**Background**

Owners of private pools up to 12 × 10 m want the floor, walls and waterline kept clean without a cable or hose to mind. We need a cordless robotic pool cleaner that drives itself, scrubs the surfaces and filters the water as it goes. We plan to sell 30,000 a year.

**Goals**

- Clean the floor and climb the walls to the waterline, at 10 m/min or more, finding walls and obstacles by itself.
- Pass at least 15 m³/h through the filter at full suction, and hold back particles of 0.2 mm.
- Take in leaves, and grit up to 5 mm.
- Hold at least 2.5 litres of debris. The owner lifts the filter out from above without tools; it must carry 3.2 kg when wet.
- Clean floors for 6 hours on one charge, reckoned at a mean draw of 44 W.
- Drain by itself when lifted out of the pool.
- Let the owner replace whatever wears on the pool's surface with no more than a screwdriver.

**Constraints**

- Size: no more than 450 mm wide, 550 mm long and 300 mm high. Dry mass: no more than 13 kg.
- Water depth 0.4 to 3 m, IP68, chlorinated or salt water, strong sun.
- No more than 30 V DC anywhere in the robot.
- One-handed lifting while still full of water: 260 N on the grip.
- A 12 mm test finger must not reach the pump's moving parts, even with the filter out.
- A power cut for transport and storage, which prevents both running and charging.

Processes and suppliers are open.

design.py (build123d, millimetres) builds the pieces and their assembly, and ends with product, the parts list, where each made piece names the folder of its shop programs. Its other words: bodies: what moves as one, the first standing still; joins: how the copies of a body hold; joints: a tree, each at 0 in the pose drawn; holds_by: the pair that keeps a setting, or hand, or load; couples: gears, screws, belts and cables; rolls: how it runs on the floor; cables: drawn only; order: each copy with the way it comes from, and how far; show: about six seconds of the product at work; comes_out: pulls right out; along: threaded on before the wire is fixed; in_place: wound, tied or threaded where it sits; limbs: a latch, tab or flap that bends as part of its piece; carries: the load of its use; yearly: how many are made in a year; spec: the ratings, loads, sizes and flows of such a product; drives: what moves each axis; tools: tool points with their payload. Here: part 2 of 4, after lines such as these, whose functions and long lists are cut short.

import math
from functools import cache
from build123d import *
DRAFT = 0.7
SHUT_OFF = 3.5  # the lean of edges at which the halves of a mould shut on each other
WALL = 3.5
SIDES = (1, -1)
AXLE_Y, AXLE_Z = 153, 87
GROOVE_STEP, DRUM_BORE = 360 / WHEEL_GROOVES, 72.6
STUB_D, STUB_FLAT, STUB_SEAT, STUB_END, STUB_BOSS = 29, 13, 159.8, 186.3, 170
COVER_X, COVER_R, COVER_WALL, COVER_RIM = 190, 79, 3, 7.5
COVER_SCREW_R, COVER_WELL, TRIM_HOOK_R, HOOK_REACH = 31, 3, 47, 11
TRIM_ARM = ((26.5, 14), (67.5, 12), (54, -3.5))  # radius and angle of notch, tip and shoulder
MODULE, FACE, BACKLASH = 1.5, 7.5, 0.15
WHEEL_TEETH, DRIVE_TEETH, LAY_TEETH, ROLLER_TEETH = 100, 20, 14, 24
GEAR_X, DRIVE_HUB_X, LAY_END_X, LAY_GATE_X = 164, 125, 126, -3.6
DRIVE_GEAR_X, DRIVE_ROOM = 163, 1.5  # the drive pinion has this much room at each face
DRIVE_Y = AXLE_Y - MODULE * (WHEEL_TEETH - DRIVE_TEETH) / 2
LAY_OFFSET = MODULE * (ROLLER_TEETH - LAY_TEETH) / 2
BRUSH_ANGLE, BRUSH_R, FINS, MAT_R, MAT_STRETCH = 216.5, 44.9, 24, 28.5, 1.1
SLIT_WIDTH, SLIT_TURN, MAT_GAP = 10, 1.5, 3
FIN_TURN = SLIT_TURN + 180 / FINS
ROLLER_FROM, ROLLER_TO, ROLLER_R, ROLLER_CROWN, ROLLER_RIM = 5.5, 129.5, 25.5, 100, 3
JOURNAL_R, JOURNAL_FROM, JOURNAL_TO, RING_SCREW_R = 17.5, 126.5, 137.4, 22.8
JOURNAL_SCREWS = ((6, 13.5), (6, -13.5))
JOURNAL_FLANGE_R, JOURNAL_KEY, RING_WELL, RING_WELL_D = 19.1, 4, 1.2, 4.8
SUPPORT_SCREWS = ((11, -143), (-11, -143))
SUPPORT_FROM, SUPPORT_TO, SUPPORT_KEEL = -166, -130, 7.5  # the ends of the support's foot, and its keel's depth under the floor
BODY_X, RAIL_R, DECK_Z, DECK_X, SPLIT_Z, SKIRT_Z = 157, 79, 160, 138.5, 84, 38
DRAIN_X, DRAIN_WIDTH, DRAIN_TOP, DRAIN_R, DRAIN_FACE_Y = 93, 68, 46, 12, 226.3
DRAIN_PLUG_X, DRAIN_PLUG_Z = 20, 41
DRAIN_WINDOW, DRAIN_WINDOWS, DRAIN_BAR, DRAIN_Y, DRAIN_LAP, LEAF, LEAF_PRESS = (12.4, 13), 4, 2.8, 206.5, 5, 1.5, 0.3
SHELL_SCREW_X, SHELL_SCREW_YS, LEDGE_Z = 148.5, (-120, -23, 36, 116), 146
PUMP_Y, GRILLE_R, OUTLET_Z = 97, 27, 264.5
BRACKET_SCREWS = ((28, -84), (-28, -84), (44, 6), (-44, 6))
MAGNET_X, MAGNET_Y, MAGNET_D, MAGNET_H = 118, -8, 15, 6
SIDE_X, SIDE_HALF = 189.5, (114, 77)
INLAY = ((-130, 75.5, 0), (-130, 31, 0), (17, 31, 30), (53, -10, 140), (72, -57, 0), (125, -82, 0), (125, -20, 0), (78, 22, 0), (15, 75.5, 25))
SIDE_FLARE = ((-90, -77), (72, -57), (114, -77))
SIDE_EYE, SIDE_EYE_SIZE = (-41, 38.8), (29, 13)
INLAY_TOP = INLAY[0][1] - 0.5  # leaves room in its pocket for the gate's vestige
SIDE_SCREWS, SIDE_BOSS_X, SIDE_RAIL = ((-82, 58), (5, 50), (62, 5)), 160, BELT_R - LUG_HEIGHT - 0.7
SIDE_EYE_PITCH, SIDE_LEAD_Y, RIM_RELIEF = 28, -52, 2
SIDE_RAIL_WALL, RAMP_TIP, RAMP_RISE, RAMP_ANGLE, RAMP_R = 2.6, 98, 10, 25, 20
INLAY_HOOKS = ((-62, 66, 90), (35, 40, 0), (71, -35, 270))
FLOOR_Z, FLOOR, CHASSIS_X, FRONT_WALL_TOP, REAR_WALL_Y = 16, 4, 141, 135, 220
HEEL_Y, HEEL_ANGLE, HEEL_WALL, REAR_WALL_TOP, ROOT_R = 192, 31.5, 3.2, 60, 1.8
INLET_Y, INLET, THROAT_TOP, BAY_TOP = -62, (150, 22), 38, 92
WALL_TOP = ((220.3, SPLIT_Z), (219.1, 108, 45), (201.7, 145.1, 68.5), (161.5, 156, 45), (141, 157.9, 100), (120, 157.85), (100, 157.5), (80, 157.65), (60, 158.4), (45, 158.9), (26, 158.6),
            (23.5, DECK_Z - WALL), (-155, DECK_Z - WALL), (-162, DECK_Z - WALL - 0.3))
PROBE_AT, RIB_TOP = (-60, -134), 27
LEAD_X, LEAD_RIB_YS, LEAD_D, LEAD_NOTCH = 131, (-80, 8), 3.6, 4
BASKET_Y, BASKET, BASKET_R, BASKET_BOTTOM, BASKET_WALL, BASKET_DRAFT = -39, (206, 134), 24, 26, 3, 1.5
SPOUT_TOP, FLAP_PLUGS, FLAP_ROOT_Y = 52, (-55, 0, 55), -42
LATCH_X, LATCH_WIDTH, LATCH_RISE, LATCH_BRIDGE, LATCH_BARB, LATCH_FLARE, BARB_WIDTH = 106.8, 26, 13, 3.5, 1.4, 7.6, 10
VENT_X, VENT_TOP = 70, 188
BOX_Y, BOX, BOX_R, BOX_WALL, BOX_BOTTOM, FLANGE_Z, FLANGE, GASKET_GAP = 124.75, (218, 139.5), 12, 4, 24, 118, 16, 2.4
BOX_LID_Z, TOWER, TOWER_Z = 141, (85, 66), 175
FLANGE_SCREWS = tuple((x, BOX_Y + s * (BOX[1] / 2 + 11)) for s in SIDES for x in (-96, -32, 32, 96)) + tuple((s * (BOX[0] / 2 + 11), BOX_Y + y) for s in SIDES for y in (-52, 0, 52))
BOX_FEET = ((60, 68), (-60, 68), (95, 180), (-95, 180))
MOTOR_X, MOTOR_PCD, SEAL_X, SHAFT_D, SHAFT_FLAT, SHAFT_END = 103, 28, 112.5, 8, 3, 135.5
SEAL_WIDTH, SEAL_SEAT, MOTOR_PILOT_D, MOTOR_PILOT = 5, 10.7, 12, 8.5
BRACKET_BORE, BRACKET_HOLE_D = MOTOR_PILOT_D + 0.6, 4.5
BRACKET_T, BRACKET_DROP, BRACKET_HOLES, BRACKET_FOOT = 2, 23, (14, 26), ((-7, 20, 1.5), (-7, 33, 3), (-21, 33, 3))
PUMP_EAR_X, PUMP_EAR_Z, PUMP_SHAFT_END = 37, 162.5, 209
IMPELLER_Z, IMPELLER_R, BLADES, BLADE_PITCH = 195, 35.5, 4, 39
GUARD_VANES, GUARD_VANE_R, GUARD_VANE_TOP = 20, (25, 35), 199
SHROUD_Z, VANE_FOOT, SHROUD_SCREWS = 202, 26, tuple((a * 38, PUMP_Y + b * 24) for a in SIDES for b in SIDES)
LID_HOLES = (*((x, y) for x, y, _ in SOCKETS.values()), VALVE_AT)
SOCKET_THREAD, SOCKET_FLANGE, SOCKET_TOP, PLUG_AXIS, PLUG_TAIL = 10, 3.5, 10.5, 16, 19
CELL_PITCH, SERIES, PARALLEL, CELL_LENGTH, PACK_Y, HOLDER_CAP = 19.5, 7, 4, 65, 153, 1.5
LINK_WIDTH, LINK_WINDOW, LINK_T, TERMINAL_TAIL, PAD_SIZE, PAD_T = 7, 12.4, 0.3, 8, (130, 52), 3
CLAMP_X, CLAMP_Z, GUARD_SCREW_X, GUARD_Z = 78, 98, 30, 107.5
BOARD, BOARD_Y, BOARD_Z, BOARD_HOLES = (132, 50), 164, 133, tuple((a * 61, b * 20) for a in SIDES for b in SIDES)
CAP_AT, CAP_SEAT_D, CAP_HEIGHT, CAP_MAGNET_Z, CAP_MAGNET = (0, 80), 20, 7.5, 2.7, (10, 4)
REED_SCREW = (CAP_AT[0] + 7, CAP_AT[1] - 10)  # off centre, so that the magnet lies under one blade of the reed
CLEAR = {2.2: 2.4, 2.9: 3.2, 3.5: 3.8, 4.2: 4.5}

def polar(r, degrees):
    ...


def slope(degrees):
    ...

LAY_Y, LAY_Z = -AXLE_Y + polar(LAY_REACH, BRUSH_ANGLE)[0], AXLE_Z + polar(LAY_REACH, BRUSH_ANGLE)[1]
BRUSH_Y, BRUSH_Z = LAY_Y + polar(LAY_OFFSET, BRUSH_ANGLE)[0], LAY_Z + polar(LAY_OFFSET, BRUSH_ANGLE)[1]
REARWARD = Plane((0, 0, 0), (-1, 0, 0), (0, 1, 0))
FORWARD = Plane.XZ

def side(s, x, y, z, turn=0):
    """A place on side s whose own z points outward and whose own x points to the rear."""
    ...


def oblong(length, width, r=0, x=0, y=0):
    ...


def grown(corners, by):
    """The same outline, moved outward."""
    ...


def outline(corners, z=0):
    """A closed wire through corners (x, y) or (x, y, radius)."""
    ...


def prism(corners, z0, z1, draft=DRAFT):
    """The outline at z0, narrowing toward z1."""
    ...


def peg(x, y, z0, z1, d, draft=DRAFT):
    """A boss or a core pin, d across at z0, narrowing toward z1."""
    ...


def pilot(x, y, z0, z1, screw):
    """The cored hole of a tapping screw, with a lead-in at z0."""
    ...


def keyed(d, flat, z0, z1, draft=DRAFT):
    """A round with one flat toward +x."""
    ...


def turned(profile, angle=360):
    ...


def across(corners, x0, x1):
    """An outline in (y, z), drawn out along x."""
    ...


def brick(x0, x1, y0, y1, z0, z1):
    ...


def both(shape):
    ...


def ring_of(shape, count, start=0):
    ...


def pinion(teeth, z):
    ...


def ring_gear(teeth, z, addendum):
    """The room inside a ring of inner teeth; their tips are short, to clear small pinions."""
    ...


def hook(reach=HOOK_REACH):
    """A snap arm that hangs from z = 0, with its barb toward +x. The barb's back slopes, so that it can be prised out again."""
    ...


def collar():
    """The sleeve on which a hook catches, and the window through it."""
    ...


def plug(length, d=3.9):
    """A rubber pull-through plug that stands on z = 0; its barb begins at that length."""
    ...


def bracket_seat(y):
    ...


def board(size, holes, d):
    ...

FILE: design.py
def make_wheel_cover():
    r, t, sleeve, window = COVER_R, COVER_WALL, *collar()
    with BuildPart() as cover:
        add(turned(((0, 0), (r - 9, 0), (r - 4.4, COVER_RIM - t), (r - 2.6, COVER_RIM - t), (r - 2.4, 0), (r, 0), (r - 0.15, COVER_RIM, 2.5),
                    (r - 5.5, COVER_RIM, 2), (r - 10, t, 3), (0, t))))
        # A spigot that centres it in the drum, wells for its screws and sleeves for the trim's hooks
        spigot = DRUM_BORE - 0.2
        add(turned(((spigot - 1.9, 2.5), (spigot - 1.7, -6), (spigot - 0.6, -6), (spigot, -5.4), (spigot + 0.15, 4))))
        add(ring_of(peg(COVER_SCREW_R, 0, 0, -COVER_WELL, 12), 3) + ring_of(Pos(TRIM_HOOK_R, 0, t) * sleeve, 3))
        add(ring_of(peg(COVER_SCREW_R, 0, t, t - COVER_WELL, 7.6) + peg(COVER_SCREW_R, 0, t, -COVER_WELL, CLEAR[3.5], 0), 3), mode=Mode.SUBTRACT)
        add(ring_of(Pos(TRIM_HOOK_R, 0, t) * window, 3), mode=Mode.SUBTRACT)
    return cover.part


def make_left_trim():
    star = [polar(r, angle + 120 * k) for k in range(3) for r, angle in TRIM_ARM[::-1]]
    crest = [polar(r, angle + 120 * k) for k in range(3) for r, angle in ((33, -6), (43, 3), (13.5, 12))]
    with BuildPart() as trim:
        add([prism(star, 0, 1.2), prism(grown(star, -1.2 * slope(DRAFT)), 1.2, 3.2, 27)])
        add(prism(crest, 3.2, 4.3, 45))
        add(ring_of(Pos(TRIM_HOOK_R, 0) * hook(), 3))
    return trim.part


def make_right_trim():
    with BuildPart() as trim:
        add(make_left_trim().mirror(Plane.XZ))
    return trim.part


def between_wheels(z0, z1, inset=0):
    plate = prism(grown(oblong(2 * SIDE_HALF[0], 2 * SIDE_HALF[1], 2), -inset), z0, z1, 0)
    return plate - [peg(s * AXLE_Y, 0, z0, z1, 2 * (COVER_R + 1.2 + inset), 0) for s in SIDES]


def inlay_hook_places():
    return [Pos(x, y, COVER_WALL - 2) * Rot(0, 0, angle) for x, y, angle in INLAY_HOOKS]


def ramp_y(x):
    return RAMP_RISE - SIDE_RAIL + (x - RAMP_TIP) * slope(RAMP_ANGLE)


def lower_rail():
    """Both ends turn up as ramps, which lead the lugs on when a step or a drain cover pushes the track in.."""
    knee, (up, back) = RAMP_TIP - RAMP_RISE / slope(RAMP_ANGLE), polar(SIDE_RAIL_WALL, RAMP_ANGLE)
    half = ((knee, -SIDE_RAIL, RAMP_R), (RAMP_TIP, ramp_y(RAMP_TIP)), (RAMP_TIP - back, ramp_y(RAMP_TIP) + up),
            (knee - SIDE_RAIL_WALL * slope(RAMP_ANGLE / 2), SIDE_RAIL_WALL - SIDE_RAIL, RAMP_R - SIDE_RAIL_WALL))
    return (*half, *((-x, *rest) for x, *rest in half[::-1]))


def side_cover(sensor):
    t, floor, foot, (sleeve, window) = COVER_WALL, COVER_WALL - 2, SIDE_BOSS_X - SIDE_X, collar()
    a, b, c = SIDE_FLARE
    flare = lambda z: Solid.make_loft([Wire.make_polygon([(*a, z), (*b, z), (*c, z)]), Vertex(c[0] - 30, c[1], z + 3)], ruled=True)
    with BuildPart() as cover:
        add(between_wheels(0, t))
        add(flare(t) & between_wheels(0, 9))
        # The floor of the inlay's pocket stands back from the wheels' toothed rims, and ends in the rear ramp.
        inside_rails = ((200, SIDE_RAIL), (-200, SIDE_RAIL), *((x, ramp_y(x) + SIDE_RAIL_WALL / 2) for x in (-200, 200)))
        add(prism(grown(INLAY, t), floor - t, 0, 0) & between_wheels(-9, 9, RIM_RELIEF) & prism(inside_rails, -9, 9, 0))
        add((flare(0) & between_wheels(0, 9, t)) - prism(grown(INLAY, t), 0, 9, 0), mode=Mode.SUBTRACT)
        # Rails behind the plate's edges carry the track's lugs, which the plate keeps in
        upper_rail = oblong(2 * SIDE_HALF[0] - 20, SIDE_RAIL_WALL, 0, 0, SIDE_RAIL - SIDE_RAIL_WALL / 2)
        add([prism(rail, t - 0.2, foot) for rail in (upper_rail, lower_rail())])
        add([prism(oblong(2, 2 * SIDE_RAIL - 3, 0, x), t - 0.2, -14) for x in (-15, 20, 46)] + [prism(oblong(130, 2, 0, 0, -20), 0.5, -14)])
        add([peg(x, y, floor - 1, foot, 13.4) for x, y in SIDE_SCREWS] + [place * sleeve for place in inlay_hook_places()])
        add(prism(grown(INLAY, 0.2), floor, 9, 0), mode=Mode.SUBTRACT)
        add([peg(x, y, floor, foot + t, 8.6) + peg(x, y, 0, foot, CLEAR[3.5], 0) for x, y in SIDE_SCREWS], mode=Mode.SUBTRACT)
        add([place * window for place in inlay_hook_places()], mode=Mode.SUBTRACT)
        if sensor:
            add(prism(oblong(*SIDE_EYE_SIZE, 2, *SIDE_EYE), floor - t, floor, 0), mode=Mode.SUBTRACT)
    return cover.part


def make_left_side_cover():
    return side_cover(sensor=True)


def make_right_side_cover():
    with BuildPart() as cover:
        add(side_cover(sensor=False).mirror(Plane.XZ))
    return cover.part


def make_left_inlay():
    """Hides the side cover's screws. Black, but clear to infrared: its recess is the side sensor's window."""
    with BuildPart() as inlay:
        add(prism(INLAY, COVER_WALL - 2, COVER_WALL + 0.2, 0) & between_wheels(0, 9) & brick(-200, 200, -200, INLAY_TOP, 0, 9))
        add([place * hook() for place in inlay_hook_places()])
        add(prism(oblong(*SIDE_EYE_SIZE, 1.5, *SIDE_EYE), COVER_WALL + 0.2, COVER_WALL - 0.4, 20), mode=Mode.SUBTRACT)
    return inlay.part


def make_right_inlay():
    """Has the same window, with no sensor behind it."""
    with BuildPart() as inlay:
        add(make_left_inlay().mirror(Plane.XZ))
    return inlay.part


# Brushes; z is the distance from the centre plane

def make_brush_mat():
    """Wraps round the roller between its rims. A barbed lip on each edge is pushed into one slit, and a tab lies in the other; it is pulled off again in place."""
    side_view = ((0, ROLLER_FROM), (BRUSH_R - 8, ROLLER_FROM), (BRUSH_R, ROLLER_FROM + 5, 2), (BRUSH_R, ROLLER_TO - 5, 2), (BRUSH_R - 8, ROLLER_TO), (0, ROLLER_TO))
    fin = prism(((MAT_R - 1, -1.2), (BRUSH_R, -0.6), (BRUSH_R, 0.6), (MAT_R - 1, 1.2)), ROLLER_FROM, ROLLER_TO, 0) & (Plane.XZ * prism(side_view, -2, 2, 0))
    bore, r, inner, edge = 2 * ROLLER_R - MAT_STRETCH, ROLLER_R, ROLLER_R - 3.7, (SLIT_WIDTH - math.pi * MAT_STRETCH) / 2
    lips = ((r + 1, edge), (inner, edge), (inner, edge + 1.8), (inner - 1, edge + 1.8), (inner - 4, MAT_GAP / 2 + 1.2))
    tabs = (ROLLER_FROM + 13, ROLLER_CROWN - 0.3)
    with BuildPart() as mat:
        add(peg(0, 0, ROLLER_FROM, ROLLER_TO, 2 * MAT_R, 0))
        add(ring_of(fin, FINS, FIN_TURN))
        add([peg(0, 0, ROLLER_CROWN, ROLLER_FROM, bore, 0.55), peg(0, 0, ROLLER_CROWN, ROLLER_TO, bore, 0)], mode=Mode.SUBTRACT)
        add([Rot(0, 0, SLIT_TURN) * prism(tab, *tabs, 0) for tab in ((*lips, *((x, -y) for x, y in lips[::-1])), oblong(3.6, SLIT_WIDTH - 2.4, 0, 0.8 - r))])
        add(Rot(0, 0, SLIT_TURN) * brick(0, MAT_R + 1, -MAT_GAP / 2, MAT_GAP / 2, 0, ROLLER_TO + 1), mode=Mode.SUBTRACT)
    return mat.part


def roller_room():
    slit = prism(oblong(12, SLIT_WIDTH, 0, ROLLER_R), ROLLER_FROM, ROLLER_CROWN, 0.55)
    return peg(0, 0, ROLLER_FROM, JOURNAL_FROM - FACE - 4, 2 * ROLLER_R - 6.2, 0.55) + ring_of(slit, 2, SLIT_TURN)


def make_brush_roller():
    """A tube with two slits for the mat's tabs, and inner teeth at its outer end.."""
    teeth = JOURNAL_FROM - FACE - 1
    pocket = turned(((21.9, teeth), (23.3, teeth), (23.5, ROLLER_TO), (21.7, ROLLER_TO)), 96)
    with BuildPart() as roller:
        add([peg(0, 0, ROLLER_CROWN, z, 2 * ROLLER_R, 0.55) for z in (ROLLER_FROM, ROLLER_TO)])
        add([roller_room(), ring_gear(ROLLER_TEETH, teeth, 0.6), peg(0, 0, ROLLER_TO, teeth + FACE, 40.6)], mode=Mode.SUBTRACT)
        add(ring_of(pocket, 3, 12) + ring_of(pilot(RING_SCREW_R, 0, ROLLER_TO, teeth + 2, 2.2), 3), mode=Mode.SUBTRACT)
    return roller.part


def make_roller_hub():
    foot, top, r = ROLLER_FROM - 2.5, ROLLER_FROM + 12, ROLLER_R - 3.1
    with BuildPart() as hub:
        add(turned(((7.7, foot), (MAT_R, foot), (MAT_R, ROLLER_FROM), (r + 0.03, ROLLER_FROM), (r - 0.08, top - 0.6), (r - 0.6, top), (r - 2.2, top), (r - 2.4, ROLLER_FROM),
                    (9.9, ROLLER_FROM), (9.7, top), (7.05, top), (7.2, foot + 0.5))))
        add(ring_of(prism(oblong(3, SLIT_WIDTH - 0.4, 0, r + 0.5), ROLLER_FROM, top), 2, SLIT_TURN))
    return hub.part


def make_roller_ring():
    """The roller's outer rim, which runs on the journal. Its screws sit in wells, so that their heads pass the journal's keys."""
    bore, top = JOURNAL_R + 0.2, ROLLER_TO + ROLLER_RIM
    with BuildPart() as ring:
        add(turned(((bore - 0.05, JOURNAL_FROM), (19.8, JOURNAL_FROM), (20.1, JOURNAL_FROM + 0.5), (20.15, ROLLER_TO), (MAT_R, ROLLER_TO), (MAT_R, top, 1), (bore + 0.5, top), (bore, top - 0.5))))
        with BuildSketch(Plane.XY.offset(ROLLER_TO)):
            with PolarLocations(RING_SCREW_R, 3):
                Circle(CLEAR[2.2] / 2)
        extrude(amount=ROLLER_RIM, mode=Mode.SUBTRACT)
        add(ring_of(peg(RING_SCREW_R, 0, top, top - RING_WELL, RING_WELL_D), 3), mode=Mode.SUBTRACT)
    return ring.part


def make_brush_journal():
    """Screwed to the cheek, whose saddle stops its flange and takes one of its two keys."""
    floor, d, flange = JOURNAL_FROM + 2.5, 2 * JOURNAL_R, ROLLER_TO + ROLLER_RIM + 0.3
    half = JOURNAL_KEY / 2
    key = prism(((JOURNAL_R, -half), (23, -half), (25, 1 - half), (25, half - 1), (23, half), (JOURNAL_R, half)), JOURNAL_TO, JOURNAL_TO - 3)
    with BuildPart() as journal:
        add([peg(0, 0, JOURNAL_TO, JOURNAL_FROM, d + 0.2, 0.9), peg(0, 0, JOURNAL_TO, flange, 2 * JOURNAL_FLANGE_R, 1.5)])
        add([Rot(0, 0, s * (270 - BRUSH_ANGLE)) * key for s in SIDES])
        add(peg(0, 0, JOURNAL_TO, floor, d - 4), mode=Mode.SUBTRACT)
        add([peg(LAY_OFFSET, 0, floor, JOURNAL_TO, 19.8), *(peg(x, y, floor, JOURNAL_TO, 5.4) for x, y in JOURNAL_SCREWS)])
        add([peg(LAY_OFFSET, 0, JOURNAL_FROM, JOURNAL_TO, 16.4, 0.55), *(pilot(x, y, JOURNAL_TO, floor - 1, 2.9) for x, y in JOURNAL_SCREWS)], mode=Mode.SUBTRACT)
    return journal.part


def make_brush_pinion():
    """Turns the roller."""
    foot = LAY_END_X - FACE
    with BuildPart() as gear:
        add(pinion(LAY_TEETH, foot))
        add(peg(0, 0, LAY_END_X, LAY_END_X + 9, 15.9, 0.55))
        add([keyed(12.3, 5.15, LAY_END_X + 9, LAY_END_X, 0.55), keyed(13.7, 5.85, LAY_END_X + 9, LAY_END_X + 8, 45), pilot(0, 0, LAY_END_X, foot, 2.9)], mode=Mode.SUBTRACT)
        add(turned(((3.2, foot), (6.6, foot), (6.4, foot + 5.5), (3.4, foot + 5.5))), mode=Mode.SUBTRACT)
        # A dimple clears the vestige of the layshaft's gate
        add(peg(LAY_GATE_X, 0, LAY_END_X, LAY_END_X - 0.6, 2.8, 10), mode=Mode.SUBTRACT)
    return gear.part


def make_layshaft():
    """Meshes with the front wheel and reaches in through the cheek.."""
    end = GEAR_X + FACE
    with BuildPart() as shaft:
        add(pinion(LAY_TEETH, GEAR_X))
        add(peg(0, 0, GEAR_X, LAY_END_X, 12.7, 0.55))
        add(prism(oblong(4, 12, 0, 7), LAY_END_X, LAY_END_X + 9.5, 0.55), mode=Mode.SUBTRACT)
        add(peg(0, 0, LAY_END_X, LAY_END_X + 0.8, 14, 0) - keyed(12.3, 5.15, LAY_END_X + 0.8, LAY_END_X, 45), mode=Mode.SUBTRACT)
        add([peg(0, 0, end, LAY_END_X + 2.5, 7.4, 0.55), peg(0, 0, end, GEAR_X + 2.5, 11.5), peg(0, 0, LAY_END_X, end, CLEAR[2.9], 0)], mode=Mode.SUBTRACT)
    return shaft.part


def make_drive_pinion():
    """Its long hub sits on the motor shaft's flat and runs in the chassis wall.."""
    end = DRIVE_GEAR_X + FACE
    with BuildPart() as gear:
        add(pinion(DRIVE_TEETH, DRIVE_GEAR_X))
        add(peg(0, 0, DRIVE_GEAR_X, DRIVE_HUB_X, 15, 0.55))
        add([keyed(SHAFT_D + 0.3, SHAFT_FLAT + 0.15, DRIVE_HUB_X, SHAFT_END, 0.55), peg(0, 0, DRIVE_HUB_X, DRIVE_HUB_X + 0.6, SHAFT_D + 1.4, 45)], mode=Mode.SUBTRACT)
        add([peg(0, 0, end, SHAFT_END + 3, 9.6, 0.55), peg(0, 0, SHAFT_END, end, 4.3, 0)], mode=Mode.SUBTRACT)
        add(turned(((7.3, end), (11, end), (10.8, end - 5.5), (7.5, end - 5.5))), mode=Mode.SUBTRACT)
    return gear.part


def support_holes():
    return [peg(x, y, FLOOR_Z - SUPPORT_KEEL - 0.5, FLOOR_Z + 0.5, CLEAR[3.5], 0) for x, y in SUPPORT_SCREWS]


def make_brush_support():
    """Reaches forward from under the floor and carries both rollers on hollow stubs. Its arm runs on under the foot as a keel."""
    keel = FLOOR_Z - SUPPORT_KEEL
    arm = ((BRUSH_Y - 9, BRUSH_Z + 14, 11), (BRUSH_Y - 17, BRUSH_Z - 8, 11), (SUPPORT_FROM - 2, keel, 10), (SUPPORT_TO, keel, 4), (SUPPORT_TO, FLOOR_Z), (-157, FLOOR_Z, 3), (-157.6, 52))
    foot = oblong(SUPPORT_TO - SUPPORT_FROM, 3, 0, (SUPPORT_FROM + SUPPORT_TO) / 2, FLOOR_Z - 1.5)
    half = [prism(arm, 0, 2, 0), prism(foot, 0, 17, 0.55), peg(BRUSH_Y, BRUSH_Z, 0, 2.7, 20), peg(BRUSH_Y, BRUSH_Z, 0, 17, 14.1, 0.55)]
    with BuildPart() as support:
        for feature in half:
            add(both(Plane.YZ * feature))
        add(both(Plane.YZ * peg(BRUSH_Y, BRUSH_Z, 17, 1.2, 9)) + support_holes(), mode=Mode.SUBTRACT)
    return support.part


# Chassis

def journal_screw_spots():
    return [(BRUSH_Y + p.X, BRUSH_Z + p.Y) for p in (Vector(x, y).rotate(Axis.Z, BRUSH_ANGLE - 180) for x, y in JOURNAL_SCREWS)]


def cheek_holes():
    """The bores of drive pinion and layshaft, and the journal's screw holes, on the left."""
    holes = [peg(y, z, GEAR_X, end, d, 0.55) + peg(y, z, mouth, mouth - 0.8, d + 1.4, 45)
             for y, z, d, mouth, end in ((DRIVE_Y, AXLE_Z, 15.5, DRIVE_GEAR_X - DRIVE_ROOM, CHASSIS_X - 5), (LAY_Y, LAY_Z, 13.2, GEAR_X - 0.4, JOURNAL_TO))]
    return [Plane.YZ * hole for hole in holes + [peg(y, z, CHASSIS_X + 1, JOURNAL_TO - 0.5, CLEAR[2.9] + 0.1, 0.55) for y, z in journal_screw_spots()]]


def drain_plug_holes():
    return [REARWARD * peg(s * DRAIN_X + k * DRAIN_PLUG_X, DRAIN_PLUG_Z, REAR_WALL_Y + 1, REAR_WALL_Y - 3.5, 4, 0) for s in SIDES for k in SIDES]


def heel_z(y, depth=0):
    """The outside of the sloping rear wall, or that far inside it."""
    return FLOOR_Z + (y - HEEL_Y) * slope(HEEL_ANGLE) + depth / math.cos(math.radians(HEEL_ANGLE))


def drains():
    """The core forms the windows, and shuts on the cavity in the face of the flaps' seat."""
    xs = [DRAIN_X + (k - (DRAIN_WINDOWS - 1) / 2) * (DRAIN_WINDOW[0] + DRAIN_BAR) for k in range(DRAIN_WINDOWS)]
    return [copy for x in xs for copy in both(prism(oblong(*DRAIN_WINDOW, 2, x, DRAIN_Y), FLOOR_Z, heel_z(DRAIN_Y) + 9, -1))]


@cache
def tub_room():
    """The inside of the chassis, between the side walls. Its corners are rounded."""
    floor, rear = FLOOR_Z + FLOOR, REAR_WALL_Y - 3.2
    heel = HEEL_Y + (floor - heel_z(HEEL_Y, HEEL_WALL)) / slope(HEEL_ANGLE)
    length = ((-153.3, floor, 2 * ROOT_R), (heel, floor, 2 * ROOT_R), (rear, heel_z(rear, HEEL_WALL), 2 * ROOT_R), (rear + 0.6, REAR_WALL_TOP), (280, REAR_WALL_TOP),
              (280, 200), (-280, 200), (-280, FRONT_WALL_TOP), (-155.2, FRONT_WALL_TOP))
    room = across(length, -150, 150) & prism(oblong(2 * CHASSIS_X - 8.6, 600), FLOOR_Z, 200, -0.55)
    return room.fillet(ROOT_R, [e for e in room.edges() if abs(e.center().X) > 130 and -155 < e.center().Y < rear and e.center().Z < 100])


def underside():
    """The brush well and the room under the floor, between the side walls."""
    knee = REAR_WALL_Y - 0.25
    length = ((-280, 0), (280, 0), (280, REAR_WALL_TOP), (REAR_WALL_Y, REAR_WALL_TOP), (knee, heel_z(knee)), (HEEL_Y, FLOOR_Z), (-156.5, FLOOR_Z, 5), (-158.4, FRONT_WALL_TOP), (-280, FRONT_WALL_TOP))
    room = across(length, -150, 150) & prism(oblong(2 * CHASSIS_X - 6, 600), 0, 200, 0.55)
    return room.fillet(ROOT_R, [e for e in room.edges() if abs(e.center().X) > 130 and -160 < e.center().Y < REAR_WALL_Y and e.center().Z > 10])


@cache
def chassis_blank():
    """The side walls' outline, drawn right across. It takes in the whole of the floor and of the rear wall."""
    rear = ((AXLE_Y + 7, AXLE_Z - RAIL_R + 1), (HEEL_Y, FLOOR_Z - 2), (224.4, heel_z(224.4) - 2), (225, 56))
    with BuildPart() as blank:
        with BuildSketch(Plane.YZ):
            with Locations((0, AXLE_Z)):
                SlotCenterToCenter(2 * AXLE_Y, 2 * RAIL_R)
            with Locations((0, SPLIT_Z)):
                Rectangle(500, 100, align=(Align.CENTER, Align.MIN), mode=Mode.SUBTRACT)
            add(Face(outline(((-227, SPLIT_Z), (-150, 40), *rear, *WALL_TOP, (-178, 138), (-180, 110), (-223, 102)))))
        extrude(amount=CHASSIS_X, both=True)
    return blank.part


def post(d, end, draft=DRAFT):
    """A round boss on the left wall, with its root rounded."""
    r, pad = d / 2, d / 2 + ROOT_R + 0.5
    return turned(((0, CHASSIS_X - 1), (pad, CHASSIS_X - 1), (pad, CHASSIS_X), (r, CHASSIS_X, ROOT_R), (r - (end - CHASSIS_X) * slope(draft), end), (0, end)))


def stub():
    """A wheel's hollow axle, with a flat for the bush and a boss inside for the cap's screw."""
    flat = prism(oblong(80, 80, 0, STUB_FLAT + 0.18 - 40), CHASSIS_X, STUB_END, 0.55) + brick(-40, 40, -40, 40, 0, CHASSIS_X + 2 * ROOT_R)
    room = keyed(STUB_D - 6, STUB_FLAT - 3, STUB_END, CHASSIS_X, 0.55) - post(9, STUB_BOSS)
    return (post(STUB_D + 0.36, STUB_END, 0.55) & flat) - room - pilot(0, 0, STUB_BOSS, CHASSIS_X, 4.2)


def saddle():
    """Two ribs inside the left cheek. The brush journal comes up against their ends, with its key between them."""
    ribs = [prism(oblong(4.5, 2.9, 0, JOURNAL_TO - 0.75, BRUSH_Y + s * (JOURNAL_KEY / 2 + 1.4)), 106, BRUSH_Z + 15, 0.55) for s in SIDES]
    return [(rib & chassis_blank()) - Plane.YZ * peg(BRUSH_Y, BRUSH_Z, ROLLER_TO, CHASSIS_X, 2 * JOURNAL_FLANGE_R + 0.1, 0) for rib in ribs]


def side_sensor_spots():
    return [(SIDE_EYE[0], AXLE_Z + SIDE_EYE[1] + s * SIDE_EYE_PITCH / 2) for s in SIDES]

def cheek():
    """What stands on the outside of the left wall; z is the distance from the centre plane."""
    with BuildPart() as outside:
        for s in SIDES:
            at = Pos(s * AXLE_Y, AXLE_Z)
            add([at * feature for feature in (stub(), *ring_of(prism(oblong(10, 2.5, 0, STUB_D / 2 + 3), CHASSIS_X, STUB_SEAT), 4, 45))])
            root = ((RAIL_R - 3, CHASSIS_X, ROOT_R), (RAIL_R - 5.3, CHASSIS_X), (RAIL_R - 5.3, CHASSIS_X - 1), (RAIL_R - 2, CHASSIS_X - 1), (RAIL_R - 2, CHASSIS_X))
            rim = turned((*root, (RAIL_R, CHASSIS_X), (RAIL_R - 0.17, BODY_X, 1.5), (RAIL_R - 2.83, BODY_X)))
            add((at * rim) & prism(oblong(100, SPLIT_Z, 0, s * (AXLE_Y + 50), SPLIT_Z / 2), CHASSIS_X, BODY_X, 0))
        add([Pos(y, z) * post(d, end) for y, z, end, d in ((DRIVE_Y, AXLE_Z, DRIVE_GEAR_X - DRIVE_ROOM, 21), (LAY_Y, LAY_Z, GEAR_X - 0.4, 18.2))])
        add([Pos(y, AXLE_Z + z) * post(8, SIDE_BOSS_X) - pilot(y, AXLE_Z + z, SIDE_BOSS_X, CHASSIS_X, 3.5) for y, z in SIDE_SCREWS])
        for y in SHELL_SCREW_YS:
            ledge = prism(oblong(19, 3.4, 0, y, LEDGE_Z - 1.68), CHASSIS_X, BODY_X - 3.7, 0.55)
            gussets = [prism(oblong(2.2, 16, 0, y + s * 8, LEDGE_Z - 9), CHASSIS_X, BODY_X - 4) for s in SIDES]
            slot = Plane.XZ * prism(oblong(CLEAR[3.5], 20, 1.8, y, SHELL_SCREW_X + 8.1), -LEDGE_Z - 1, 5 - LEDGE_Z, 0)
            add([ledge - slot, *gussets])
        add([prism(oblong(2.2, 110, 0, y, 66), CHASSIS_X, BODY_X - 3) for y in (-100, -55, -10, 28, 50)])
        add([prism(oblong(b - a, 2.2, 0, (a + b) / 2, z), CHASSIS_X, BODY_X - 3.5) for a, b in ((-100, -55), (-10, 28)) for z in (24, 52, 80, 108)])
    return outside.part


def make_chassis():
    floor, low = FLOOR_Z + FLOOR, AXLE_Z - RAIL_R
    with BuildPart() as chassis:
        add(chassis_blank())
        add([tub_room(), underside()], mode=Mode.SUBTRACT)
        add(both(Plane.YZ * cheek()) + [copy for rib in saddle() for copy in both(rib)])
        # A lead-in for the brush journals on each cheek's edge, and the side sensor's bosses on the left wall
        add(both(side(1, 0, -AXLE_Y, AXLE_Z) * turned(((RAIL_R - 3, JOURNAL_TO), (RAIL_R + 0.5, JOURNAL_TO), (RAIL_R + 0.5, JOURNAL_TO + 1.5))) & brick(0, 150, -240, -185, 0, 70)), mode=Mode.SUBTRACT)
        add([Plane.YZ * (peg(y, z, CHASSIS_X, SIDE_BOSS_X, 7) - pilot(y, z, SIDE_BOSS_X, CHASSIS_X, 2.9)) for y, z in side_sensor_spots()])
        # The inlet's throat fills the basket's spout, and the lip round its foot stops the water that still gets between them
        throat = grown(SPOUT, -0.5)
        add([prism(throat, floor, THROAT_TOP - 2), prism(grown(throat, (floor + 2 - THROAT_TOP) * slope(DRAFT)), THROAT_TOP - 2, THROAT_TOP, 25)])
        add(prism(oblong(INLET[0] - 2, 10, 3, 0, INLET_Y + INLET[1] / 2 + 8), THROAT_TOP, floor), mode=Mode.SUBTRACT)
        # A lip shuts the gap to the shell's rear wall, and a collar shuts the safety cap's hole against the motor box
        add(prism(((138, 218), (138, 221.8), (102, 221.8), (30, 222.45), (-30, 222.45), (-102, 221.8), (-138, 221.8), (-138, 218)), REAR_WALL_TOP, REAR_WALL_TOP - 2.5, 0))
        # The rear wall runs on up at both ends, where it laps the ends of the shell's
        lap = ((218.2, REAR_WALL_TOP), (221.7, REAR_WALL_TOP), (220.3, SPLIT_Z), (218.5, SPLIT_Z))
        add(both(across(lap, 120, CHASSIS_X - 2) & prism(oblong(16, 20, 0, CHASSIS_X - 3, REAR_WALL_Y), REAR_WALL_TOP, SPLIT_Z)))
        add(peg(*CAP_AT, floor, BOX_BOTTOM - 0.3, CAP_SEAT_D + 6))
        # Notched ribs keep the leads under the deck, clear of the basket
        for y in LEAD_RIB_YS:
            rib = prism(oblong(18, 4.7, 0, LEAD_X, y), floor, DECK_Z - WALL - 0.3, 0.55)
            add(both(rib - prism(oblong(LEAD_D + 1, 9, 0, LEAD_X, y), DECK_Z - WALL, DECK_Z - WALL - 3 * LEAD_D - 3)))
        # The inlet's lip, the basket's bay, and bosses on the floor; the cross ribs are low, so that the water drains to the rear
        add(prism(oblong(INLET[0] + 8, INLET[1] + 8, 8, 0, INLET_Y), FLOOR_Z, low))
        add([prism(oblong(276, 2.8, 0, 0, y), floor, RIB_TOP, 0.55) for y in (-116, 36)] + [prism(oblong(219.6, 3.6, 0, 0, -116), floor, BAY_TOP, 0.55)])
        add([prism(oblong(2.4, 160, 0, s * 30, 116), floor, 23) for s in SIDES])
        add([prism(oblong(3.6, 152, 0, s * 108, BASKET_Y - 1), floor, BAY_TOP, 0.55) for s in SIDES])
        add([peg(x, y, floor, floor + 12, 7.6) for x, y in SUPPORT_SCREWS])
        add([peg(PROBE_AT[0] + s * 16, PROBE_AT[1], floor, floor + 9, 6.6) - pilot(PROBE_AT[0] + s * 16, PROBE_AT[1], floor + 9, floor, 2.9) for s in SIDES])
        add([peg(x, y, floor, floor + 2.5, 15.4) - peg(x, y, floor + 2.5, floor, 11.9, 8) for x, y in BOX_FEET])
        add(prism(oblong(INLET[0] + 1, INLET[1] + 1, 5, 0, INLET_Y), low, THROAT_TOP), mode=Mode.SUBTRACT)
        add([pilot(x, y, FLOOR_Z, floor + 12, 3.5) for x, y in SUPPORT_SCREWS] + [peg(x, y, FLOOR_Z, floor, 4.4, 0) for x, y in BOX_FEET], mode=Mode.SUBTRACT)
        # The drains, the seat of the magnetic safety cap, and a notch for the side sensor's lead
        add(drains(), mode=Mode.SUBTRACT)
        add([peg(*CAP_AT, FLOOR_Z, BOX_BOTTOM, CAP_SEAT_D, 0.55), prism(oblong(12, LEAD_NOTCH + 0.2, 0, CHASSIS_X, SIDE_LEAD_Y), DECK_Z, DECK_Z - WALL - LEAD_NOTCH - 0.4)], mode=Mode.SUBTRACT)
        add([copy for hole in cheek_holes() for copy in both(hole)] + drain_plug_holes(), mode=Mode.SUBTRACT)
        add([peg(x, y, FLOOR_Z - 1, floor + 1, 4, 0) for x, y in spout_plug_spots()], mode=Mode.SUBTRACT)
    return chassis.part


def drain_section():
    """A flap from the side, as (y, z): its pad lies flush in the shell's notch, and its leaf lies on the sloping wall."""
    back, tip = REAR_WALL_Y - 0.1, DRAIN_Y - DRAIN_WINDOW[1] / 2 - DRAIN_LAP
    return ((back, DRAIN_TOP), (DRAIN_FACE_Y, DRAIN_TOP), (DRAIN_FACE_Y, heel_z(DRAIN_FACE_Y, -LEAF), 3), (tip + 0.8, heel_z(tip + 0.8, LEAF_PRESS - LEAF)), (tip, heel_z(tip, LEAF_PRESS)), (back, heel_z(back)))


def make_drain_flap():
    """A one-way valve: the suction holds it shut, and the water in the hull opens it when the robot is lifted out. z points rearward from the chassis's rear wall; y = 0 is the line of its plugs."""
    section = [(z - DRAIN_PLUG_Z, y - REAR_WALL_Y + 0.1, *r) for y, z, *r in drain_section()]
    with BuildPart() as flap:
        add(across(section, -DRAIN_WIDTH / 2, DRAIN_WIDTH / 2))
        add(prism(oblong(DRAIN_WIDTH, 60, DRAIN_R, 0, DRAIN_TOP - DRAIN_PLUG_Z - 30), -40, 20, 0), mode=Mode.INTERSECT)
        add([Pos(s * DRAIN_PLUG_X, 0) * Rot(180, 0, 0) * plug(3) for s in SIDES])
    return flap.part


def make_safety_cap():
    """A rubber plug in the floor. Its magnet shuts the reed switch, which cuts all power."""
    r, pocket, lip = CAP_SEAT_D / 2 + 0.25, CAP_MAGNET[0] / 2 - 0.15, CAP_MAGNET_Z + CAP_MAGNET[1]
    with BuildPart() as cap:
        add(turned(((0, -2), (r + 4, -2, 1), (r + 4, 0), (r, 0), (r, CAP_HEIGHT - 2), (r - 1.2, CAP_HEIGHT), (pocket, CAP_HEIGHT), (pocket, CAP_MAGNET_Z), (0, CAP_MAGNET_Z))))
        # Three nibs close over the magnet
        add(ring_of(prism(oblong(2, 2.2, 0, pocket + 0.2), lip, CAP_HEIGHT, 10), 3))
        add(prism(oblong(20, 3.5, 1.5), -2, -7, 3))
    return cap.part


# Filter basket

SPOUT = oblong(INLET[0] + 8, INLET[1] + 20, 8, 0, INLET_Y + 6)


def basket_outline(grow=0):
    return grown(oblong(*BASKET, BASKET_R, 0, BASKET_Y), grow)


def basket_windows(s, along):
    """The windows of one wall, as the slide that forms them."""
    count, width, pitch = (4, 33, 38.5) if along == "x" else (2, 39, 44)
    reach = BASKET[along == "x"] / 2
    panes = [prism(oblong(width, 53, 3, pitch * (k - (count - 1) / 2), z), reach + 2, reach - 9, 0.6) for k in range(count) for z in (61, 120)]
    facing = {("x", -1): 0, ("y", 1): 90, ("x", 1): 180, ("y", -1): 270}[along, s]
    return [Pos(0, BASKET_Y) * Rot(0, 0, facing) * (FORWARD * pane) for pane in panes]


def basket_room(more=0):
    return prism(basket_outline(more - BASKET_WALL), DECK_Z, BASKET_BOTTOM + BASKET_WALL, BASKET_DRAFT)


def make_basket():
    with BuildPart() as basket:
        add(prism(basket_outline(), DECK_Z, BASKET_BOTTOM, BASKET_DRAFT))
        add(prism(basket_outline(3.6), DECK_Z - 2.5, DECK_Z, 0))
        add(basket_room(), mode=Mode.SUBTRACT)
        add([pane - basket_room() for s in SIDES for along in "xy" for pane in basket_windows(s, along)], mode=Mode.SUBTRACT)
        add(prism(grown(SPOUT, BASKET_WALL), BASKET_BOTTOM, SPOUT_TOP))
        add(prism(SPOUT, BASKET_BOTTOM, SPOUT_TOP - BASKET_WALL), mode=Mode.SUBTRACT)
        add(prism(oblong(*INLET, 5, 0, INLET_Y), SPOUT_TOP - BASKET_WALL, SPOUT_TOP, 0), mode=Mode.SUBTRACT)
        add([peg(x, FLAP_ROOT_Y, SPOUT_TOP - BASKET_WALL, SPOUT_TOP, 4, 0) for x in FLAP_PLUGS], mode=Mode.SUBTRACT)
    return basket.part


def make_mesh():
    """A woven sleeve that seats in the basket's taper; a hot mandrel welds it to the finished frame round each window."""
    with BuildPart() as mesh:
        add(basket_room() & brick(-200, 200, -200, 200, 0, DECK_Z - 9))
        add(basket_room(-0.3), mode=Mode.SUBTRACT)
    return mesh.part


def make_inlet_flap():
    """Lies on the basket's spout; the flow bends it up. Its origin is on the line of its plugs."""
    front = INLET_Y - INLET[1] / 2 - 3 - FLAP_ROOT_Y
    with BuildPart() as flap:
        add(prism(((79, 6, 3), (-79, 6, 3), (-79, front, 6), (79, front, 6)), 0, 1.5, 0))
        add([Pos(x, 0) * Rot(180, 0, 0) * plug(BASKET_WALL) for x in FLAP_PLUGS])
    return flap.part


def spout_plug_spots():
    """Where the spout's lip is plugged into the floor, ahead of the throat and behind it."""
    return [(x, corner[1]) for x in FLAP_PLUGS for corner in grown(SPOUT, 3)[::2]]


def make_spout_lip():
    """Stands on the floor round the inlet's throat. Its lip leans inward, so that the water presses it on the basket's underside; 0.6 taller than its room when free."""
    floor, tip = FLOOR_Z + FLOOR, BASKET_BOTTOM + 0.6
    with BuildPart() as lip:
        add(prism(grown(SPOUT, 6), floor, tip, 30) - prism(grown(SPOUT, 4.8), floor, tip, 30))
        add(prism(grown(SPOUT, 5), floor, floor + 1.5, 0) - prism(grown(SPOUT, -0.2), floor, floor + 1.5, 0))
        add([Pos(x, y, floor) * Rot(180, 0, 0) * plug(FLOOR) for x, y in spout_plug_spots()])
    return lip.part


def latch_taper():
    """A latch and its bridge narrow both ways from the bracket's underside."""
    plan = oblong(60, LATCH_WIDTH, 0, LATCH_X, BASKET_Y)
    return prism(plan, DECK_Z, DECK_Z + 20, SHUT_OFF) + prism(plan, DECK_Z, DECK_Z - 30, SHUT_OFF)


def latch():
    """A hook at the bracket's left end that catches under the basket's flange. It ends in a tab that stands 12 off the basket, by which a fingertip frees it with 5 N."""
    x, z, tab = LATCH_X, DECK_Z - 2.55, LATCH_X + LATCH_FLARE
    arm = ((x, DECK_Z + LATCH_RISE), (x + 0.2, z - 5), (tab, z - 16), (tab + 0.1, z - 24), (tab + 1.7, z - 24), (tab + 1.9, z - 15.4), (x + 2, z - 4.4), (x + 1.75, DECK_Z + LATCH_RISE))
    barb = ((x + 0.5, z), (x - LATCH_BARB, z), (x - LATCH_BARB, z - 0.6), (x + 0.5, z - 4.5))
    return FORWARD.offset(-BASKET_Y) * (prism(arm, -LATCH_WIDTH, LATCH_WIDTH, 0) + prism(barb, -BARB_WIDTH / 2, BARB_WIDTH / 2, 0)) & latch_taper()


def latch_window():
    """Lets the mould's steel down to the barb."""
    top, barb = DECK_Z + LATCH_RISE + LATCH_BRIDGE, DECK_Z - 2.55
    pin = prism(oblong(8, BARB_WIDTH + 0.2, 0, LATCH_X - LATCH_BARB + 3.9, BASKET_Y), barb, top, -SHUT_OFF)
    return pin & prism(oblong(20, 40, 0, LATCH_X - 9.7, BASKET_Y), top, barb, 0.55)


def make_filter_bracket():
    """Shuts the basket's top, hangs it from the lid, and holds the lid's two magnets under 1 mm of potting.."""
    top, brim = DECK_Z + 3, DECK_Z + MAGNET_H + 2
    with BuildPart() as bracket:
        add(prism(basket_outline(3.6), DECK_Z, top, 0))
        add(prism(basket_outline(-BASKET_WALL - 0.2), DECK_Z, DECK_Z - 7, 3) - prism(basket_outline(-BASKET_WALL - 2.1), DECK_Z - 7, DECK_Z))
        for s in SIDES:
            add([prism(oblong(18, MAGNET_D, 0, s * (MAGNET_X - 9), MAGNET_Y), DECK_Z, top, 0), peg(s * MAGNET_X, MAGNET_Y, DECK_Z, brim, MAGNET_D + 3.6, 4)])
            add(peg(s * MAGNET_X, MAGNET_Y, brim, DECK_Z + 1, MAGNET_D + 0.2), mode=Mode.SUBTRACT)
        # Each latch hangs from a raised bridge, so that its arm is long enough to bend
        add(both(prism(oblong(9.9, 2 * LATCH_WIDTH, 0, LATCH_X - 3.02, BASKET_Y), DECK_Z, DECK_Z + LATCH_RISE + LATCH_BRIDGE) & latch_taper()))
        add(both(prism(oblong(10, LATCH_WIDTH + 6, 0, LATCH_X + 0.5, BASKET_Y), DECK_Z - 1, DECK_Z + LATCH_RISE)), mode=Mode.SUBTRACT)
        add(both(latch()))
        add(both(latch_window()), mode=Mode.SUBTRACT)
        # Two chimneys let the air out of the basket; their height gives it the head to pass holes that are too small to rob the mesh
        add(both(peg(VENT_X, BASKET_Y, top, VENT_TOP, 10.4)))
        add(both(peg(VENT_X, BASKET_Y, DECK_Z, VENT_TOP - 2, 6) + peg(VENT_X, BASKET_Y, DECK_Z, VENT_TOP, 2, 0)), mode=Mode.SUBTRACT)
        for x, y in BRACKET_SCREWS:
            add(peg(x, y, top, bracket_seat(y), 14.4))
            add([peg(x, y, DECK_Z, bracket_seat(y) - 2.5, 9.6), peg(x, y, DECK_Z, bracket_seat(y), CLEAR[3.5], 0)], mode=Mode.SUBTRACT)
    return bracket.part


# Sealed motor box

def box_outline(grow=0):
    """The box's mouth, or that much outside it."""
    return grown(oblong(*BOX, BOX_R, 0, BOX_Y), grow)


def motor_tower_spots():
    return [(s * (MOTOR_X - BRACKET_HOLES[0]), DRIVE_Y + k * BRACKET_HOLES[1]) for s in SIDES for k in SIDES]


def seal_seat(start, bore, shoulder):
    """A shaft's way out, and beyond the shoulder the seat of two lip seals in tandem."""
    mouth = shoulder + SEAL_SEAT
    return turned(((0, start), (bore / 2, start), (bore / 2, shoulder), (7.91, shoulder), (8.01, mouth - 0.6), (8.5, mouth), (0, mouth)))


def seal_bore():
    """One core pin forms the left seals' seat and the bore for the gearmotor's pilot, so that the shaft runs true in the lips."""
    return side(1, 0, DRIVE_Y, AXLE_Z) * seal_seat(BOX[0] / 2 - 1, MOTOR_PILOT_D + 0.1, SEAL_X)


def box_room(depth=0):
    return prism(box_outline(depth), FLANGE_Z, BOX_BOTTOM + BOX_WALL - depth)


def make_box_tub():
    floor, foot, land = BOX_BOTTOM + BOX_WALL, FLOOR_Z + FLOOR, FLANGE_Z + GASKET_GAP
    towers = [(x, y, AXLE_Z - BRACKET_DROP) for x, y in motor_tower_spots()] + [(s * CLAMP_X, PACK_Y, CLAMP_Z) for s in SIDES]
    with BuildPart() as tub:
        add(box_room(BOX_WALL))
        add(prism(box_outline(FLANGE), FLANGE_Z, FLANGE_Z - 3.2))
        add([peg(x, y, FLANGE_Z - 1, FLANGE_Z - 8.5, 9.4) + peg(x, y, FLANGE_Z, land, 9.4) for x, y in FLANGE_SCREWS])
        add([prism(box_outline(b), FLANGE_Z, land, 0) - prism(box_outline(a), FLANGE_Z, land, 0) for a, b in ((0, 1.5), (6.1, 7.6))])
        add([prism(oblong(3, BOX[1] + 20, 0, x, BOX_Y), FLANGE_Z - 1, 48, 0.55) for x in (-80, -48, -16, 16, 48, 80)])
        add(both(side(1, 0, DRIVE_Y, AXLE_Z) * peg(0, 0, BOX[0] / 2 + 1, SEAL_X + SEAL_SEAT, 22)))
        add(box_room(), mode=Mode.SUBTRACT)
        for x, y, top in towers:
            add(peg(x, y, floor, top - 13, 12.5, 1.5) + peg(x, y, top - 13, top, 8))
            add([pilot(x, y, top, top - 12.5, 3.5), peg(x, y, BOX_BOTTOM, top - 15, 7.8, 1.5)], mode=Mode.SUBTRACT)
        add([peg(x, y, BOX_BOTTOM, foot, 11) + peg(x, y, floor, foot + 13, 10.6) for x, y in BOX_FEET])
        # A rib that stiffens the floor against the water, ribs that locate the battery, and the reed switch's boss
        add(prism(oblong(BOX[0] + 1, 2.8, 0, 0, DRIVE_Y + 12), floor, floor + 22))
        add([prism(oblong(2.2, 40, 0, s * (SERIES * CELL_PITCH / 2 + 2.5), PACK_Y + k * 25), floor, floor + 10) & box_room(1) for s in SIDES for k in SIDES])
        add([prism(oblong(30, 2.2, 0, k * CELL_PITCH, PACK_Y - PARALLEL * CELL_PITCH / 2 - 2.5), floor, floor + 10) for k in SIDES])
        add([prism(oblong(10, 2.2, 0, s * 49, PACK_Y - PARALLEL * CELL_PITCH / 2 - 2.5), floor, floor + 10) for s in SIDES])
        add(peg(*REED_SCREW, floor, floor + 7, 6.6))
        add(pilot(*REED_SCREW, floor + 7, floor - 1.2, 2.9), mode=Mode.SUBTRACT)
        add([peg(x, y, land, land - 9, 5, 0) for x, y in FLANGE_SCREWS] + [peg(x, y, foot, foot + 10, 5, 0) for x, y in BOX_FEET], mode=Mode.SUBTRACT)
        add(both(seal_bore()), mode=Mode.SUBTRACT)
    return tub.part


def make_box_gasket():
    """3 x 3 when free; the lid squeezes it by a fifth."""
    with BuildPart() as gasket:
        add(prism(box_outline(5.3), 0, 3, 0))
        add(prism(box_outline(2.3), 0, 3, 0), mode=Mode.SUBTRACT)
    return gasket.part


def lid_room(depth=0):
    land = FLANGE_Z + GASKET_GAP
    return prism(box_outline(depth), land, BOX_LID_Z + depth) + prism(grown(oblong(*TOWER, 11, 0, PUMP_Y), depth), BOX_LID_Z, TOWER_Z + depth)


def make_box_lid():
    land, wall = FLANGE_Z + GASKET_GAP, BOX_WALL
    roof = TOWER_Z + wall
    with BuildPart() as lid:
        add(lid_room(wall))
        add(prism(box_outline(FLANGE), land, land + wall))
        add(peg(0, PUMP_Y, roof, roof + SEAL_SEAT, 22))
        # Vanes 8.6 apart fence the pump's intake, so that no finger reaches the impeller when the basket is out
        vane = prism(oblong(GUARD_VANE_R[1] - GUARD_VANE_R[0], 2.6, 1, sum(GUARD_VANE_R) / 2), roof, GUARD_VANE_TOP)
        add([Pos(0, PUMP_Y) * copy for copy in ring_of(vane, GUARD_VANES, 180 / GUARD_VANES)])
        add([peg(x, y, roof, SHROUD_Z, 8) - pilot(x, y, SHROUD_Z, roof, 3.5) for x, y in SHROUD_SCREWS])
        add([prism(oblong(2.2, 56, 0, x, BOARD_Y + 1), BOX_LID_Z + wall, BOX_LID_Z + wall + 6) for x in (-80, -40, 0, 40, 80)])
        add(lid_room(), mode=Mode.SUBTRACT)
        add([peg(s * PUMP_EAR_X, PUMP_Y, TOWER_Z, PUMP_EAR_Z, 7.6) - pilot(s * PUMP_EAR_X, PUMP_Y, PUMP_EAR_Z, TOWER_Z, 3.5) for s in SIDES])
        add([peg(x, BOARD_Y + y, BOX_LID_Z, BOARD_Z, 6.2) for x, y in BOARD_HOLES])
        add([pilot(x, BOARD_Y + y, BOARD_Z, BOX_LID_Z + 1, 2.9) for x, y in BOARD_HOLES], mode=Mode.SUBTRACT)
        # A ring centres the pump motor's boss on the seal
        add(Pos(0, PUMP_Y, TOWER_Z) * turned(((11.1, 0), (11.13, -2.2), (11.6, -2.7), (13, -2.7), (13.1, 0))))
        add(Pos(0, PUMP_Y) * seal_seat(TOWER_Z, 9.2, roof), mode=Mode.SUBTRACT)
        add([peg(x, y, land, land + wall, 4.4, 0) for x, y in FLANGE_SCREWS] + [peg(x, y, BOX_LID_Z, BOX_LID_Z + wall, 12.3) for x, y in LID_HOLES], mode=Mode.SUBTRACT)
    return lid.part


def make_motor_bracket():
    """Its origin is the middle of the gearmotor's face; the shaft points to +x. Its holes are wide: the motor's pilot locates it in the tub."""
    t, drop = BRACKET_T, BRACKET_DROP
    with BuildPart() as bracket:
        with BuildSketch(Plane.YZ):
            add(Face(outline(((20, 20, 12), (-20, 20, 12), (-20, 2 * t - drop), (20, 2 * t - drop)))))
            Circle(BRACKET_BORE / 2, mode=Mode.SUBTRACT)
            with PolarLocations(MOTOR_PCD / 2, 4, 45):
                Circle(1.7, mode=Mode.SUBTRACT)
        extrude(amount=t)
        with BuildSketch(Plane.XZ):
            with Locations((-t, 2 * t - drop)):
                Circle(2 * t)
                Circle(t, mode=Mode.SUBTRACT)
                Rectangle(2 * t, 2 * t, align=(Align.MIN, Align.MAX), mode=Mode.INTERSECT)
        extrude(amount=20, both=True)
        with BuildSketch(Plane.XY.offset(-drop)):
            add(Face(outline(((-t, 20), *BRACKET_FOOT, *((x, -y, r) for x, y, r in BRACKET_FOOT[::-1]), (-t, -20)))))
            with Locations(*((-BRACKET_HOLES[0], s * BRACKET_HOLES[1]) for s in SIDES)):
                Circle(BRACKET_HOLE_D / 2, mode=Mode.SUBTRACT)
        extrude(amount=t, dir=(0, 0, 1))
    return bracket.part


def cell_spots():
    return [((i - (SERIES - 1) / 2) * CELL_PITCH, (j - (PARALLEL - 1) / 2) * CELL_PITCH) for i in range(SERIES) for j in range(PARALLEL)]


def make_cell_holder():
    """The cells stand on z = 0, on caps between which the links lie; the caps of both holders grip each can between its foot and its shoulder."""
    size = (SERIES * CELL_PITCH + 2, PARALLEL * CELL_PITCH + 2)
    with BuildPart() as holder:
        add(prism(oblong(*size, 6), 0, 10))
        with BuildSketch():
            with GridLocations(CELL_PITCH, CELL_PITCH, SERIES + 1, PARALLEL + 1):
                Circle(5.8)
            RectangleRounded(*size, 6, mode=Mode.INTERSECT)
        extrude(amount=-HOLDER_CAP)
        add([peg(x, y, 10, 0, 18.65, 0.55) for x, y in cell_spots()], mode=Mode.SUBTRACT)
        with GridLocations(CELL_PITCH, CELL_PITCH, SERIES - 1, PARALLEL - 1):
            add(peg(0, 0, 10, 0, 5.4), mode=Mode.SUBTRACT)
    return holder.part


def make_cell_link():
    """Joins four cells to the next four."""
    with BuildPart() as link:
        with BuildSketch():
            RectangleRounded(CELL_PITCH + LINK_WIDTH, (PARALLEL - 1) * CELL_PITCH + LINK_WIDTH, 1)
            with GridLocations(0, CELL_PITCH, 1, PARALLEL - 1):
                Circle(LINK_WINDOW / 2, mode=Mode.SUBTRACT)
        extrude(amount=LINK_T)
    return link.part


def make_cell_terminal():
    """Joins the four cells at one end of the pack, and takes its lead."""
    with BuildPart() as terminal:
        with BuildSketch():
            with Locations((0, -TERMINAL_TAIL / 2)):
                RectangleRounded(LINK_WIDTH, (PARALLEL - 1) * CELL_PITCH + LINK_WIDTH + TERMINAL_TAIL, 1)
            Circle(1, mode=Mode.SUBTRACT)
        extrude(amount=LINK_T)
    return terminal.part


def make_battery_pad():
    with BuildPart() as pad:
        with BuildSketch():
            RectangleRounded(*PAD_SIZE, 5)
        extrude(amount=PAD_T)
    return pad.part


def make_battery_clamp():
    """Presses the pack down through its pad, and carries the protection board."""
    length = 2 * CLAMP_X + 14
    with BuildPart() as clamp:
        add(prism(oblong(length, 56, 8), 0, 7))
        add(prism(oblong(length - 5, 51, 5.5), 7, 2.6), mode=Mode.SUBTRACT)
        add([peg(s * GUARD_SCREW_X, 0, 2.6, GUARD_Z - CLAMP_Z, 6.4) for s in SIDES])
        add([pilot(s * GUARD_SCREW_X, 0, GUARD_Z - CLAMP_Z, 1, 2.9) for s in SIDES], mode=Mode.SUBTRACT)
        add([peg(s * CLAMP_X, 0, 0, 3, CLEAR[3.5], 0) for s in SIDES], mode=Mode.SUBTRACT)
    return clamp.part


def make_main_board():
    return board(BOARD, BOARD_HOLES, CLEAR[2.9])


# Pump

def blade(below, above, sweep=(0, 76), radii=(6.5, IMPELLER_R)):
    """A screw surface of BLADE_PITCH, thickened up and down. Its flat upper side presses the water; its underside, toward the intake, is the curved back."""
    sections = []
    for k in range(6):
        angle = sweep[0] + (sweep[1] - sweep[0]) * k / 5
        z, back = 9 + BLADE_PITCH * angle / 360, below * (1 - (k / 2.5 - 1) ** 2 * 0.7)
        sections.append(Rot(0, 0, angle) * (Plane.XZ * outline(((radii[0], z - back), (radii[1], z - back), (radii[1], z + above), (radii[0], z + above)))))
    return Solid.make_loft(sections)


def make_impeller():
    """A propeller that turns clockwise from above.."""
    seat = PUMP_SHAFT_END - IMPELLER_Z
    with BuildPart() as impeller:
        add(turned(((0, 0), (7.3, 0), (7.5, 7), (7.3, 25, 1), (0, 25))))
        add(ring_of(blade(2, 0.8), BLADES))
        add([keyed(SHAFT_D + 0.35, SHAFT_FLAT + 0.18, 0, seat, 0.55), peg(0, 0, 25, seat + 3, 9), peg(0, 0, seat, 25, 4.3, 0)], mode=Mode.SUBTRACT)
    return impeller.part


def shroud_bore(depth=0):
    r = IMPELLER_R + 1 + depth
    return turned(((0, 0), (r + 1.5, 0), (r + 0.2, 2), (r, 18, 8), (GRILLE_R - 2.2 + depth, 38, 12), (GRILLE_R - 2.5 + depth, OUTLET_Z - SHROUD_Z), (0, OUTLET_Z - SHROUD_Z)))


def make_impeller_cover():
    """Shroud, nozzle and outlet grille in one. The grille's spokes run down as vanes, which take the swirl out of the jet."""
    top = OUTLET_Z - SHROUD_Z
    with BuildPart() as cover:
        add(shroud_bore(2.5))
        add(prism(oblong(89, 81, 16), 0, 2.8))
        add(shroud_bore(), mode=Mode.SUBTRACT)
        with BuildSketch(Plane.XY.offset(top)):
            for r in (17, 10.5, 4.5):
                Circle(r)
                Circle(r - 1.3, mode=Mode.SUBTRACT)
            with PolarLocations(GRILLE_R / 2 + 1.2, 4, 45):
                Rectangle(GRILLE_R - 5, 1.9)
        extrude(amount=-3)
        add(ring_of(prism(oblong(40, 1.9, 0, 23.7), top - 3, VANE_FOOT, 0.55) & shroud_bore(1.2), 4, 45))
        add([peg(x, y - PUMP_Y, 0, 3, CLEAR[3.5], 0) for x, y in SHROUD_SCREWS], mode=Mode.SUBTRACT)
    return cover.part


# Bought parts

def revolved(*profile):
    with BuildPart() as part:
        add(turned(profile))
    return part.part


def pan_head(d, length, head, height, point):
    with BuildPart() as screw:
        add(turned(((0, -length), (point[0], -length), (d / 2, point[1] - length), (d / 2, 0), (head / 2, 0), (head / 2, height / 2), (head / 3, height), (0, height))))
        add([Rot(0, 0, turn) * prism(oblong(d, d / 4), height, height * 0.45, 12) for turn in (0, 90)], mode=Mode.SUBTRACT)
    return screw.part


@cache
def tapping(d, length):
    return pan_head(d, length, 1.89 * d, 0.83 * d, (0.1 * d, 0.8 * d))


@cache
def machine_screw(d, length):
    return pan_head(d, length, *{3: (5.6, 2.4), 4: (8, 3.1)}[d], (0.39 * d, 0.12 * d))


def make_insert():
    return revolved((2, 0), (2, -8), (2.5, -8), (2.5, 0))


def make_magnet(d, height):
    return revolved((0, 0), (d / 2, 0), (d / 2, height), (0, height))


def make_cell():
    """A flat-top cell: the insulating ring on its shoulder is level with its plus pole."""
    top = CELL_LENGTH
    return revolved((0, 0), (8.9, 0), (9.2, 0.3), (9.2, top - 0.3), (8.9, top), (5.5, top), (5.5, top - 1), (4, top - 1), (4, top), (0, top))


def make_seal():
    """A lip seal 8 x 16 x 5 as sold: its rubber case is 0.3 over the bore. Two lie in each seat with grease between them, and the water presses them against the shoulder."""
    w = SEAL_WIDTH
    return revolved((4.6, 0), (7.8, 0), (8.15, 0.8), (8.15, w), (6.8, w), (6.8, 1.3), (5.6, 1.3), (5.6, w - 0.6), (4.4, w - 0.6), (SHAFT_D / 2 - 0.35, w - 1.7), (4.6, 2))


def nut(across_flats, bore, height):
    with BuildPart() as part:
        with BuildSketch():
            RegularPolygon(across_flats / 2, 6, major_radius=False)
            Circle(bore / 2, mode=Mode.SUBTRACT)
        extrude(amount=height)
    return part.part


def make_box_socket():
    """An M8 connector to IEC 61076-2-104; its flange has a groove that squeezes the O-ring by a fifth."""
    with BuildPart() as socket:
        add(nut(18, 6, SOCKET_FLANGE))
        add([peg(0, 0, SOCKET_FLANGE, -SOCKET_THREAD, 12, 0), peg(0, 0, 0, SOCKET_TOP, 8, 0)])
        add(turned(((6, 0), (8, 0), (8, 1.2), (6, 1.2))), mode=Mode.SUBTRACT)
    return socket.part


def make_relief_valve():
    """Shut by the water, and opened by gas from a cell; the box is leak tested through it. Its flange is grooved like a socket's."""
    with BuildPart() as valve:
        add(nut(18, 6, SOCKET_FLANGE))
        add([peg(0, 0, SOCKET_FLANGE, -SOCKET_THREAD, 12, 0), peg(0, 0, SOCKET_FLANGE, SOCKET_FLANGE + 4, 16, 10)])
        add([turned(((6, 0), (8, 0), (8, 1.2), (6, 1.2))), peg(0, 0, -SOCKET_THREAD, 0, 6, 0)], mode=Mode.SUBTRACT)
    return valve.part


def make_socket_ring():
    with BuildPart() as ring:
        Torus(6.75, 0.75)
    return ring.part
